We need the flexible middle section of a spacer coupling for our process pump sets. When a shaft seal goes, the fitter should be able to lift this section out sideways and change the seal through the gap, without moving the motor. Our pumps run at up to 3,600 rpm and the drive puts through 5,000 N m all day, with 10,000 N m peaks at starting. Plan on 400 a year.

The hubs already exist. Their faces stand 254 mm apart. Each has a 117 mm spigot, 1.5 mm high with a 0.3 mm chamfer, and takes eight 3/8-16 UNC screws evenly spaced on a 184 mm circle. Outside the spigot the faces are flat. The guard leaves us 225 mm across. One fitter has to carry the thing, so keep it under 20 kg. Shafts grow and settle: allow 3 mm of end movement either way and 1.2 mm of parallel offset, possibly both at once and for years. It sits outdoors under a ventilated guard and nobody will grease it, so no sliding parts that need lubricant.

If the flexible part ever breaks, the middle must not fly out, and I'd like it to keep turning long enough for a controlled stop. I also don't want to pay for balancing each one, so get the centre of mass within 0.1 mm of the shaft axis by the way it's made. Making cost should land around $1,200.

## Design

**What the shafts ask for**

A single flexible joint takes angle but no parallel offset. Two joints with a rigid piece between them take both. Each joint then sees half the end movement, 1.5 mm. With the joints 185 mm apart, 1.2 mm of offset tilts each by 0.37 degrees. I set the working limits of each joint a little higher, at 1.78 mm and 0.5 degrees.

**Steel that bends, not teeth or rubber**

A toothed coupling would fit the space, but its teeth slide and need grease. Rubber needs no grease. However, a bonded ring 40 mm wide at 90 mm radius has about 22,600 mm² in shear, and 10,000 N m puts 111 kN on it. That is 4.9 MPa, several times what bonded rubber is normally worked at.

So each joint is a pack of thin steel discs. Eight bolts on a 160 mm circle are fixed alternately to the hub-side adapter and to the spacer. Four links of the pack pull and the other four work when torque reverses.

**Eight bolts, because of the overhang**

At peak, each driving bolt carries 10,000 / (4 × 0.08) = 31.3 kN tangentially. The link lies 22.5 degrees off the tangent, so it pulls 33.8 kN. That pull acts 7.5 mm from the flange face, a moment of 254 N m. A bare 13 mm bolt would yield under it, so the clamped stack has to carry it.

Tightening to 136 N m would give about 65 kN (136 / (0.165 × 0.0127)), but torque tightening can fall a quarter short of that, to 49 kN, and the stack needs 60 kN. So each nut is turned until its bolt is 0.145 mm longer, which is 72 kN: 72,000 / 205,000 × (41.6 / 132 + 10.2 / 103), for the shank with half the head and the thread with half the nut. A tenth lost to measuring and bedding-in still leaves 65 kN. The pack washer seats on an annulus of 25 mm outside and 15 mm inside, which then starts to open at about 276 N m. Six bolts would raise the link pull to 48 kN and the moment to 361 N m, and the seat would open.

**Twenty-five thin discs on crowned washers**

The pack is 5 mm thick: twenty-five discs of 0.2 mm hard-rolled 301 stainless. Eight scallops leave links 22 mm wide at the waist. The peak pull gives 33,800 / (22 × 5) = 307 MPa there. The waist lies 1.9 mm inside the line between bolts, which adds up to 160 MPa of bending in the plane of the disc.

End movement bends the links into an S, sharpest where the clamping stops. The washers therefore have a 21 mm flat that runs into a 60 mm radius crown, and the discs roll onto it. A 0.2 mm disc lying on that radius sees about 320 MPa. Twenty 0.25 mm discs would carry the same torque and cost less blanking, but see about 400 MPa.

A plain ground bushing runs through each pack hole so that every disc bears on it. It is 14.2 mm long in a 15 mm stack, so the bolt clamps the discs and not the bushing.

**One bolt for both positions**

Adapter bolts have their reamed flange at the head end; spacer bolts have it at the nut end. A collar as thick as the 13.5 mm flange fills the other end, so the grip is always 42 mm and one bolt serves all sixteen places. The cost aim settles this, and also makes both adapters and both packs the same.

The collars stand in 30 mm clearance holes. At 23 mm across they are wider than the nuts and heads (22 mm over corners). If a pack breaks, they meet the hole walls after 3.5 mm and drive on. Where the gap has closed, the 27 mm washers enter the holes and touch first.

**A tube with something inside it**

The spacer is a tube of 127 mm outside and 118 mm inside. Its shear stress at peak is 98 MPa. A solid 55 mm shaft would stand 306 MPa, but with closed flanges it weighs about 3 kg more. It also leaves nowhere for a guard.

The open bore takes a 115 mm sleeve from each adapter. Sleeve and bore overlap by 11 mm without their chamfers. If both packs break, the spacer can slide 5 mm before the disc lobes meet an adapter. Add 3 mm of shaft movement and 3 mm of overlap remains. At full travel and tilt the sleeve clears the bore by 1.3 mm, or 1.1 mm with 0.1 mm of paint on each.

The adapter is 27 mm thick, so the bolt heads sit 5.3 mm below the mounting face. That covers the same 5 mm slide.

**Getting past the spigots**

The hub spigots leave 251 mm between them, so the unit must shorten by more than 3 mm. At each end, four 1/4-20 screws pass through the spacer flange into threads in the adapter. Turned 1 1/4 times, they draw each pack in by 1.59 mm and the unit measures 250.8 mm. They pass through the scallops with 2 mm to spare and come out before running.

**How the pieces are made**

- **Spacer and adapters:** turned from heat-treated 42CrMo4 hollow bar. At 400 and 800 a year this avoids forging dies, and welding this steel would mean heat treatment and machining afterwards. The spacer is bored while the bar is still thick, because a 4.5 mm wall would chatter. The adapter's recess and mounting face are cut in one chucking so that they run true. Both are painted with two-part epoxy, about 0.1 mm thick, except on their fits, threads and clamped faces, which are oiled.
- **Discs:** 20,000 a year repay a compound die that pierces and blanks in one stroke. The holes are then sized and the edges brushed, because cracks start at edges.
- **Bushings, washers and collars:** turned, hardened and ground. One form wheel grinds the washer's flat, crown and rim so that they stay tangent.
- **Bolts:** cold headed, thread rolled, hardened, with the shank ground, and both ends ground flat so that the stretch can be measured.
- **Bought:** all-metal 1/2-20 UNF locknuts and the eight shipping screws.

**Order of assembly**

1. Press eight bushings into eight washers, stack twenty-five discs on them and press on the other washers, all crowns toward the discs.
2. Put four bolts through the adapter, lay the pack over the sleeve, and add collars and nuts.
3. Offer this to the spacer so that the nuts pass through its clearance holes.
4. Slide collars onto the other four bolts, insert them through the adapter and fit their nuts behind the flange.
5. Repeat at the other end and measure the length of each bolt. Tighten in stages with the packs flat, until each bolt is 0.145 mm longer.
6. Wipe the oil off the fastenings and paint them, but not the packs.

**Check against the brief**

- **Hub fit:** met. Length is 254 mm. The 117 mm H7 recess is 2 mm deep and holds the spigot on 1.0 mm of land. The eight threads are on 184 mm.
- **Guard, 225 mm:** met, at 200.2 mm.
- **Mass, under 20 kg:** met, at about 17.6 kg by the volumes of the pieces.
- **Torque inside the unit:** not shown yet, even with the shafts aligned; peak torque at full misalignment is to be tested. The washer seats need 60 kN of preload to stay shut at peak, and the measured stretch leaves 65 kN, only 8% more and with the tenth of loss assumed. How much of the head and nut stretches with the bolt is assumed, so that test must also check the 0.145 mm against the load in the bolt, and what is left after bedding-in. Aligned, the links reach about 470 MPa at peak, where full-hard 301 yields at about 965 MPa. The bolt shanks reach about 700 MPa from the 72 kN and shear, before a small share of bending. They need class 10.9, which yields at 940 MPa; the model doesn't set a class yet.
- **Torque at the hub joint:** missed by friction alone, and to be tested with the screws bearing. Eight screws at 36 kN with friction of 0.15 hold 4.0 kN m, less than the running torque. The screws then bear sideways, with up to 13.6 kN each at peak. Close-fitting, high-strength screws are needed. Their strength in pull and shear together has to be worked out first. Question for the buyer: how large are the screw holes in the hubs?
- **End movement and offset:** the travel is met, at 3.56 mm and 1.6 mm. Life with both at once is to be tested. My estimate for 0.25 mm discs at the packs' full limits leaves less than a tenth of fatigue margin, and none if the bolts are stiffer than assumed. That is too little for a part that breaks at speed, hence the 0.2 mm discs, which bend with a fifth less stress. The pull in the links is the same with either, so the margin gains only from the bending and has still to be worked out.
- **No lubricant:** met. Nothing slides by design; fretting between discs belongs in the life test.
- **Outdoors:** to be tested. The discs are stainless and the locknuts zinc plated. On the other pieces an oil film alone would need renewing, which nobody will do, so the spacer and adapters are painted clear of their fits and clamped faces, and the fastenings once tightened. The packs are not, because paint would creep between the discs. Their washers have only blackening and oil, and the test must watch for rust on them. That oil won't be renewed either, so they need a lasting coating, which isn't in the model yet.
- **Centre of mass within 0.1 mm:** to be tested. The nominal clearances add up to 0.05 mm if all fall one way (four of 0.01 and two of 0.005). Hole tolerances, turning run-out, uneven paint and the recess's play on the hub spigot come on top, and the full sum has to be worked out.
- **3,600 rpm:** to be tested with the same units.
- **Broken pack:** the spacer stays captive by 3 mm of overlap, which is met by geometry. The strength of the sleeves' thin ends under a loose, turning spacer is to be tested, and so is driving on through the collars or washers.
- **Lifting out sideways:** not shown yet with the hubs at 254 mm. At 1 1/4 turns there is only 0.2 mm to spare, and the length tolerances must still come off that. There is no stop, so the fitter must count turns, and too many overstrain the discs: a stop must be added. The packs allow 1.4 turns at most, which covers hubs about 0.5 mm closer. Missed where the shafts have settled further in than that: they must be brought back before the unit comes out. With 3 mm of settling, each pack would have to draw in by more than 3 mm. Question for the buyer: may the motor be moved then?
- **Cost, $1,200:** not costed, which must be done before release. The shared bolt, the identical ends, the bar stock, the blanked discs and the missing balancing step all serve it. The thinner discs, the measured tightening and the paint add to it.

**What comes next**

Both items hold up the release, and so do the tests and open points named above.

1. Work out the fatigue margin of the packs with 0.2 mm discs.
2. Get the buyer's answer on the motor. If it has to stay put, the unit must shorten by more than 6 mm, and the model has no way to do that.

design.py (build123d, millimetres) builds the pieces and their assembly, and ends with product, the parts list, where each made piece names the folder of its shop programs. Its other words: bodies: what moves as one, the first standing still; joins: how the copies of a body hold; joints: a tree, each at 0 in the pose drawn; lifted: off the floor for this move; flexible: thin and springy; order: each copy with the way it comes from, and how far; show: about six seconds of the product at work; beside: lies by the product; hosted: borne by the machine named in part_of; part_of: the larger machine; yearly: how many are made in a year; spec: the ratings, loads, sizes and flows of such a product.

FILE: design.py
"""Drop-out centre assembly of a disc coupling: adapter, disc pack, spacer, disc pack, adapter."""
from math import asin, atan, cos, degrees, radians, tan

from build123d import *


# Along the axis
OUTSIDE_D = 200.2
LENGTH = 254
ADAPTER_T = 27
GAP = 15
FLANGE_T = 13.5
EDGE, DEBURR = 0.5, 0.3

# Hole patterns
BOLTS = 8
BOLT_CIRCLE = 160
BOLT_STEP = 360 / BOLTS
FITTED = BOLTS // 2
FIT_D = 13  # H7, for the bolt's shank; its thread passes freely
CLEAR_D = 30
OUTER_CIRCLE = 184
HUB_SCREW_D, HUB_SCREW_PITCH = 9.525, 25.4 / 16  # 3/8-16 UNC
HUB_SCREW_ANGLE = BOLT_STEP / 2
SHIP_ANGLE = 14
SHIP_CLEAR_D = 7

# Spacer
TUBE_D = 127
TUBE_FILLET = 5
TUBE_BORE = 118

# Adapter
BORE = 101
PILOT_D, PILOT_DEPTH = 117, 2  # H7 recess; drawn in, the adapter clears a hub spigot up to 1.5 high
PILOT_EDGE = 0.2
BORE_DEPTH = 47  # from the mounting face to where the bore flares
SLEEVE_D, SLEEVE_L = 115, 27  # guard sleeve; it stays in the spacer at full float with both packs broken
FLARE_D = 112  # at the sleeve's end
FLARE_L = ADAPTER_T + SLEEVE_L - BORE_DEPTH
POCKET_DEPTH = ADAPTER_T - FLANGE_T
SEAT_CHAMFER = 0.7  # clears the radius under a bolt's head
SHIP_RELIEF_DEPTH = 15  # the hole is tapped below this

# Disc pack
DISCS, DISC_T = 25, 0.2
DISC_D = 198
DISC_BORE = 122
DISC_HOLE = 15  # H7
SCALLOP_R, SCALLOP_CIRCLE = 40, 246
LOBE_R = 2
PACK_T = DISCS * DISC_T
PACK_FLOAT, PACK_TILT = 1.78, 0.5

# Bushing, pack washer and overload collar
BUSHING_D = DISC_HOLE - 0.01  # a plain sleeve, ground from end to end, so that every disc bears on it
BUSHING_L = GAP - 0.8  # ends inside its two washers, so that the bolt clamps the discs
BUSHING_BORE = FIT_D + 0.03  # pressing the washers on closes it to the size of the flange's hole
LEAD_IN = 0.3
WASHER_D, WASHER_T = 27, (GAP - PACK_T) / 2
WASHER_BORE = BUSHING_D - 0.04  # press fit, H6 on an h6 bushing
SEAT_D = 25  # the washer's back; clamped on the flange, it carries the bolt's overhung moment
CLAMP_D = 21  # the flat that clamps the discs
CROWN_R, RIM_R = 60, 0.5  # beyond the flat the discs roll onto a crown, which limits their bending
COLLAR_D = 23
COLLAR_BORE = 13.2

# Body-fit bolt and all-metal locknut, 1/2-20 UNF, tightened oiled until the bolt is 0.145 longer (72 kN)
BOLT_D, BOLT_PITCH = 12.7, 25.4 / 20
BOLT_L = 56
SHANK_D, SHANK_L = FIT_D - 0.02, 37.5
SHANK_CONE = 1  # leads the shank into its holes
THREAD_L = 15.5  # full thread; it reaches into the grip and runs out before the cone
PITCH_D = BOLT_D - 0.65 * BOLT_PITCH - 0.05  # class 2A
NECK_R = 0.6
POINT = 1.2
HEX_AF, HEAD_H, HEAD_TOP_D = 19.05, 8.2, 18
NUT_H, NUT_TOP_D, NUT_CONE = 11.4, 14.5, 40

# Shipping screw, 1/4-20 UNC x 1 3/8 in (1 1/4 turns draw a pack in for mounting), and where the eight lie
SHIP_D, SHIP_PITCH = 6.35, 25.4 / 20
SHIP_L, SHIP_THREAD_L, SHIP_POINT = 34.9, 22, 0.8
SHIP_AF, SHIP_HEAD_H, SHIP_TOP_D = 11.1, 4, 10.5
SHIP_ROW_X = -104
SHIP_ROW_Y = (85, -9)
SHIP_ROW_STEP = 19
SHIP_ROW_SKEW = 4

# Stations from the middle of the spacer
FACE_Z = LENGTH / 2
ADAPTER_Z = FACE_Z - ADAPTER_T
FLANGE_Z = ADAPTER_Z - GAP
NUT_Z = FLANGE_Z - FLANGE_T
HEAD_Z = FACE_Z - POCKET_DEPTH
PACK_Z = FLANGE_Z + GAP / 2
AXIS_H = OUTSIDE_D / 2

UP = (Align.CENTER, Align.CENTER, Align.MIN)
DOWN = (Align.CENTER, Align.CENTER, Align.MAX)
FLIP = Rot(0, 180, 0)


def rims(piece, d, *heights):
    """The round edges of one diameter at the given heights."""
    return [e for e in piece.edges().filter_by(GeomType.CIRCLE)
            if abs(2 * e.radius - d) < 0.001 and any(abs(e.arc_center.Z - z) < 0.001 for z in heights)]


def hexagon_blank(across_flats, height, top_d, cone=30):
    """Half section of the round blank of a head or nut: relieved below, coned down from a flat top."""
    r = across_flats / 2 / cos(radians(30)) + EDGE
    return [(across_flats / 2 - 0.1, 0), (r, EDGE), (r, height - (r - top_d / 2) * tan(radians(cone))), (top_d / 2, height), (0, height)]


def hexagon(across_flats, height, top_d, cone=30):
    with BuildPart() as head:
        with BuildSketch(Plane.XZ):
            Polygon((0, 0), *hexagon_blank(across_flats, height, top_d, cone), align=None)
        revolve(axis=Axis.Z)
        with BuildSketch():
            RegularPolygon(across_flats / 2, 6, major_radius=False)
        extrude(amount=height, mode=Mode.INTERSECT)
    return head.part


def crown():
    """Half section of a pack washer's face from its flat to its rim: two tangent arcs."""
    sweep_angle = degrees(asin(((WASHER_D - CLAMP_D) / 2 - RIM_R) / (CROWN_R - RIM_R)))
    with BuildLine() as arcs:
        wide = JernArc((CLAMP_D / 2, 0), (1, 0), CROWN_R, sweep_angle)
        JernArc(wide @ 1, wide % 1, RIM_R, 90 - sweep_angle)
    return arcs.wire()


def make_spacer():
    with BuildPart() as spacer:
        with BuildSketch(Plane.XZ):
            with Locations((TUBE_BORE / 2, 0)):
                Rectangle((OUTSIDE_D - TUBE_BORE) / 2, 2 * FLANGE_Z, align=(Align.MIN, Align.CENTER))
            with Locations((TUBE_D / 2, 0)):
                RectangleRounded(OUTSIDE_D, 2 * NUT_Z, TUBE_FILLET, align=(Align.MIN, Align.CENTER), mode=Mode.SUBTRACT)
        revolve(axis=Axis.Z)
        for end in (Pos(Z=FLANGE_Z), FLIP * Pos(Z=FLANGE_Z)):
            with Locations(end):
                with PolarLocations(BOLT_CIRCLE / 2, FITTED):
                    Hole(CLEAR_D / 2, FLANGE_T + TUBE_FILLET)
                with PolarLocations(BOLT_CIRCLE / 2, FITTED, BOLT_STEP):
                    Hole(FIT_D / 2, FLANGE_T)
                with PolarLocations(OUTER_CIRCLE / 2, FITTED, SHIP_ANGLE):
                    Hole(SHIP_CLEAR_D / 2, FLANGE_T)
        chamfer(rims(spacer, TUBE_BORE, FLANGE_Z, -FLANGE_Z), EDGE)
        chamfer(rims(spacer, CLEAR_D, FLANGE_Z, -FLANGE_Z), DEBURR)
        for d, edge in ((OUTSIDE_D, EDGE), (FIT_D, DEBURR), (SHIP_CLEAR_D, DEBURR)):
            chamfer(rims(spacer, d, FLANGE_Z, NUT_Z, -NUT_Z, -FLANGE_Z), edge)
    return spacer.part


def make_adapter():
    with BuildPart() as adapter:
        Cylinder(OUTSIDE_D / 2, ADAPTER_T, align=UP)
        Cylinder(SLEEVE_D / 2, SLEEVE_L, align=DOWN)
        with Locations((0, 0, -SLEEVE_L)):
            Cone(FLARE_D / 2, BORE / 2, FLARE_L, align=UP, mode=Mode.SUBTRACT)
        with Locations((0, 0, ADAPTER_T)):
            CounterBoreHole(BORE / 2, PILOT_D / 2, PILOT_DEPTH)
            with PolarLocations(BOLT_CIRCLE / 2, FITTED):
                CounterBoreHole(FIT_D / 2, CLEAR_D / 2, POCKET_DEPTH)  # reamed for the adapter's bolts
            with PolarLocations(BOLT_CIRCLE / 2, FITTED, BOLT_STEP):
                Hole(CLEAR_D / 2)
            with PolarLocations(OUTER_CIRCLE / 2, BOLTS, HUB_SCREW_ANGLE):
                Hole(HUB_SCREW_D / 2)
            with PolarLocations(OUTER_CIRCLE / 2, FITTED, SHIP_ANGLE):
                CounterBoreHole(SHIP_D / 2, SHIP_CLEAR_D / 2, SHIP_RELIEF_DEPTH)
        for d in (OUTSIDE_D, HUB_SCREW_D, SHIP_CLEAR_D, SHIP_D):
            chamfer(rims(adapter, d, 0, ADAPTER_T), EDGE)
        chamfer(rims(adapter, SLEEVE_D, -SLEEVE_L), EDGE)
        chamfer(rims(adapter, PILOT_D, ADAPTER_T), PILOT_EDGE)
        chamfer(rims(adapter, FIT_D, FLANGE_T), SEAT_CHAMFER)
        chamfer(rims(adapter, CLEAR_D, 0, ADAPTER_T) + rims(adapter, FIT_D, 0) + rims(adapter, BORE, ADAPTER_T - PILOT_DEPTH), DEBURR)
    return adapter.part


def make_disc():
    with BuildPart() as disc:
        with BuildSketch() as outline:
            Circle(DISC_D / 2)
            with PolarLocations(SCALLOP_CIRCLE / 2, BOLTS, BOLT_STEP / 2):
                Circle(SCALLOP_R, mode=Mode.SUBTRACT)
            fillet([v for v in outline.vertices() if abs(v.Y) > 1], LOBE_R)
            Circle(DISC_BORE / 2, mode=Mode.SUBTRACT)
            with PolarLocations(BOLT_CIRCLE / 2, BOLTS):
                Circle(DISC_HOLE / 2, mode=Mode.SUBTRACT)
        extrude(amount=DISC_T)
    return disc.part


def make_bushing():
    with BuildPart() as bushing:
        Cylinder(BUSHING_D / 2, BUSHING_L, align=UP)
        Hole(BUSHING_BORE / 2)
        chamfer(bushing.edges().filter_by(GeomType.CIRCLE), LEAD_IN)
    return bushing.part


def make_pack_washer():
    arcs = crown()
    with BuildPart() as washer:
        with BuildSketch(Plane.XZ):
            with BuildLine():
                add(arcs)
                Polyline(arcs @ 1, (WASHER_D / 2, WASHER_T), (0, WASHER_T), (0, 0), arcs @ 0)
            make_face()
        revolve(axis=Axis.Z)
        Hole(WASHER_BORE / 2)
        chamfer(rims(washer, WASHER_D, WASHER_T), (WASHER_D - SEAT_D) / 2)
    return washer.part


def make_overload_collar():
    with BuildPart() as collar:
        Cylinder(COLLAR_D / 2, FLANGE_T, align=UP)
        Hole(COLLAR_BORE / 2)
        chamfer(rims(collar, COLLAR_D, 0, FLANGE_T), EDGE)
        chamfer(rims(collar, COLLAR_BORE, 0, FLANGE_T), SEAT_CHAMFER)
    return collar.part


def make_disc_bolt():
    head = hexagon(HEX_AF, HEAD_H, HEAD_TOP_D)
    with BuildPart() as bolt:
        add(head)
        Cylinder(SHANK_D / 2, SHANK_L, align=DOWN)
        with Locations((0, 0, -SHANK_L)):
            Cone(PITCH_D / 2, SHANK_D / 2, SHANK_CONE, align=DOWN)
        Cylinder(PITCH_D / 2, BOLT_L, align=DOWN)
        with Locations((0, 0, -BOLT_L)):
            Cylinder(BOLT_D / 2, THREAD_L, align=UP)
        fillet(rims(bolt, SHANK_D, 0), NECK_R)
        chamfer(rims(bolt, BOLT_D, -BOLT_L), POINT)
    return bolt.part


def make_locknut():
    body = hexagon(HEX_AF, NUT_H, NUT_TOP_D, NUT_CONE)
    with BuildPart() as nut:
        add(body)
        Hole(BOLT_D / 2)
        chamfer(rims(nut, BOLT_D, 0, NUT_H), EDGE)
    return nut.part


def make_shipping_screw():
    head = hexagon(SHIP_AF, SHIP_HEAD_H, SHIP_TOP_D)
    with BuildPart() as screw:
        add(head)
        Cylinder(SHIP_D / 2, SHIP_L, align=DOWN)
        chamfer(rims(screw, SHIP_D, -SHIP_L), SHIP_POINT)
    return screw.part


if __name__ == "__main__":
    spacer, adapter, disc = make_spacer(), make_adapter(), make_disc()
    bushing, washer, collar = make_bushing(), make_pack_washer(), make_overload_collar()
    bolt, nut, screw = make_disc_bolt(), make_locknut(), make_shipping_screw()

    middle = Location((0, 0, AXIS_H), (90, 0, 0))
    ends = [middle, middle * FLIP]
    bolt_lines = [end * Rot(Z=i * BOLT_STEP) * Pos(X=BOLT_CIRCLE / 2) for end in ends for i in range(BOLTS)]
    # In the middle of the pack, facing the flange that the bolt is fitted in: adapter and spacer in turn
    eyes = [line * Pos(Z=PACK_Z) * Rot(Y=180 * (i % 2)) for i, line in enumerate(bolt_lines)]
    lean = degrees(atan((SHIP_AF - SHIP_D) / 2 / (SHIP_L - SHIP_POINT)))
    lying = Pos(Z=SHIP_AF / 2 * cos(radians(lean))) * Rot(Z=SHIP_ROW_SKEW) * Rot(Y=90 - lean) * Rot(Z=90)

    assembly = Compound(children=[
        middle * spacer,  # Spacer-1
        *[end * Pos(Z=ADAPTER_Z) * adapter for end in ends],  # Adapter
        *[end * Pos(Z=PACK_Z - PACK_T / 2 + i * DISC_T) * disc for end in ends for i in range(DISCS)],  # Disc
        *[eye * Pos(Z=-BUSHING_L / 2) * bushing for eye in eyes],  # Bushing
        *[line * Pos(Z=PACK_Z) * face * Pos(Z=PACK_T / 2) * washer for face in (Location(), FLIP) for line in bolt_lines],  # Pack washer
        *[eye * FLIP * Pos(Z=GAP / 2) * collar for eye in eyes],  # Overload collar
        *[line * Pos(Z=HEAD_Z) * bolt for line in bolt_lines],  # Disc bolt
        *[line * Pos(Z=NUT_Z) * FLIP * nut for line in bolt_lines],  # Locknut
        *[Pos(SHIP_ROW_X, y - i * SHIP_ROW_STEP) * lying * screw for y in SHIP_ROW_Y for i in range(FITTED)],  # Shipping screw
    ])

NEAR, FAR = 0, 1
ALL = range(BOLTS)
IN_ADAPTER, IN_SPACER = ALL[::2], ALL[1::2]
TOWARD_HUB, TOWARD_TUBE = 0, 2 * BOLTS
SHIPPING_SCREWS = [f"Shipping screw-{i + 1}" for i in range(2 * FITTED)]


def copies(end, bolts, *pieces):
    """The copies on some of one end's bolts: those fitted in its adapter, those fitted in the spacer, or all."""
    return [f"{piece}-{end * BOLTS + i + 1}" for piece in pieces for i in bolts]


def washers(end, bolts, *faces):
    return [f"Pack washer-{face + end * BOLTS + i + 1}" for face in faces for i in bolts]


def bolted(end, bolts):
    return copies(end, bolts, "Disc bolt", "Bushing", "Overload collar", "Locknut") + washers(end, bolts, TOWARD_HUB, TOWARD_TUBE)


def discs(end):
    return [f"Disc-{end * DISCS + i + 1}" for i in range(DISCS)]


def thread(male, d, pitch, start, stop):
    return [{"male": male, "d": d, "pitch": pitch, "from": [0, 0, start], "to": [0, 0, stop]}]


def build_end(end):
    """The pack is bushed, bolted to its adapter, and then bolted to the spacer."""
    hub_side, tube_side = [0, 2 * end - 1, 0], [0, 1 - 2 * end, 0]

    def put(names, way):
        return {"put": names, "from": way, "travel": 75}

    return [
        {"group": f"pack {end + 1}", "steps": [
            {"put": washers(end, ALL, TOWARD_TUBE)},
            put(copies(end, ALL, "Bushing"), hub_side),
            *[put([name], hub_side) for name in discs(end)],
            put(washers(end, ALL, TOWARD_HUB), hub_side)]},
        {"group": f"end {end + 1}", "steps": [
            {"put": [f"Adapter-{end + 1}"]},
            put(copies(end, IN_ADAPTER, "Disc bolt"), hub_side),
            put([f"@pack {end + 1}"], tube_side),
            put(copies(end, IN_ADAPTER, "Overload collar"), tube_side),
            put(copies(end, IN_ADAPTER, "Locknut"), tube_side)]},
        put([f"@end {end + 1}"], hub_side),
        {"group": f"collared bolts {end + 1}", "steps": [
            {"put": copies(end, IN_SPACER, "Disc bolt")},
            put(copies(end, IN_SPACER, "Overload collar"), tube_side)]},
        put([f"@collared bolts {end + 1}"], hub_side),
        *[{"put": [name], "path": [[0, 20 * tube_side[1], 0], [80 * side * tube_side[1], 0, 0]]}
          for name, side in zip(copies(end, IN_SPACER, "Locknut"), (1, -1, -1, 1))]]


def half_link(name, on, moves, y):
    """The links of a pack bend into an S, so their middles make half of its travel and half of its tilt."""
    # Nothing slides or pivots: the clamped discs bend, tilt about any diameter and spring back to the middle
    return {"name": name, "type": "turn-slide", "on": on, "moves": moves, "at": [0, y, AXIS_H], "axis": [0, 1, 0], "about": [1, 0, 0],
            "range": {"slide": [-PACK_FLOAT / 2, PACK_FLOAT / 2], "turn": [-PACK_TILT / 2, PACK_TILT / 2]}, "lifted": True}


FLEXES = [half_link("driving pack at hub", "driving end", "driving pack", PACK_Z),
          half_link("driving pack at spacer", "driving pack", "spacer", PACK_Z),
          half_link("driven pack at spacer", "spacer", "driven pack", -PACK_Z),
          half_link("driven pack at hub", "driven pack", "driven end", -PACK_Z)]


def flexed(slide=0, tilt=0):
    """Both packs pushed in by slide, and tilted opposite ways."""
    return {f"{joint['name']}.{way}": amount / 2 for joint, sign in zip(FLEXES, (-1, -1, 1, 1))
            for way, amount in (("slide", slide), ("turn", sign * tilt))}


product = {
    "name": "Disc coupling centre assembly",
    "yearly": 400,
    "part_of": "pump drive with two rigid coupling hubs",
    "pieces": {
        "Spacer": {"folder": "spacer", "material": "alloy steel 42CrMo4", "finish": "painted steel"},
        "Adapter": {"folder": "adapter", "material": "alloy steel 42CrMo4", "finish": "painted steel"},
        "Disc": {"folder": "disc", "material": "stainless spring steel 301", "finish": "stainless steel", "flexible": True},
        "Bushing": {"folder": "bushing", "material": "alloy steel 42CrMo4", "finish": "blackened steel"},
        "Pack washer": {"folder": "pack_washer", "material": "alloy steel 42CrMo4", "finish": "blackened steel"},
        "Overload collar": {"folder": "overload_collar", "material": "alloy steel 42CrMo4", "finish": "bright steel"},
        "Disc bolt": {"folder": "disc_bolt", "material": "alloy steel 42CrMo4", "finish": "blackened steel",
                      "threads": thread(True, BOLT_D, BOLT_PITCH, THREAD_L - BOLT_L, -BOLT_L)},
        "Locknut": {"bought": "all-metal locknut 1/2-20 UNF grade C", "material": "steel", "finish": "zinc steel",
                    "threads": thread(False, BOLT_D, BOLT_PITCH, 0, NUT_H)},
        "Shipping screw": {"bought": "hex cap screw 1/4-20 UNC x 1 3/8 in", "material": "steel", "finish": "blackened steel",
                           "threads": thread(True, SHIP_D, SHIP_PITCH, SHIP_THREAD_L - SHIP_L, -SHIP_L)},
    },
    "bodies": {
        "floor": SHIPPING_SCREWS,
        "driving end": ["Adapter-2", *bolted(FAR, IN_ADAPTER)],
        "driving pack": discs(FAR),
        "spacer": ["Spacer-1", *bolted(NEAR, IN_SPACER), *bolted(FAR, IN_SPACER)],
        "driven pack": discs(NEAR),
        "driven end": ["Adapter-1", *bolted(NEAR, IN_ADAPTER)],
    },
    "joins": [[f"Pack washer-{face + i + 1}", f"Bushing-{i + 1}", "press"] for face in (TOWARD_HUB, TOWARD_TUBE) for i in range(2 * BOLTS)],
    "joints": [
        {"name": "shaft", "type": "hinge", "on": "floor", "moves": "driving end", "at": [0, FACE_Z, AXIS_H], "axis": [0, 1, 0], "hosted": True, "lifted": True},
        *FLEXES,
    ],
    "beside": SHIPPING_SCREWS,
    "order": [{"put": ["Spacer-1"]}, *build_end(NEAR), *build_end(FAR), {"put": SHIPPING_SCREWS, "from": [-1, 0, 0], "travel": 30}],
    "show": [
        {"move": flexed(slide=PACK_FLOAT), "seconds": 0.8},  # drawn together to drop in between the hubs
        {"move": flexed(tilt=PACK_TILT), "seconds": 0.8},  # parallel offset
        {"move": flexed(), "seconds": 0.6},
        {"move": {"shaft": 720}, "seconds": 4, "steady": True},
    ],
    "spec": {
        "size": [None, LENGTH, OUTSIDE_D],
        "grams": 17200,
        "loads": [{"joint": "shaft", "newton_metres": torque} for torque in (5875, 11750)],
        "mates": [[f"Adapter-{end + 1}", face] for end in (NEAR, FAR) for face in (f"PCD {OUTER_CIRCLE}", "3/8-16", f"pilot recess {PILOT_D} H7")],
    },
}
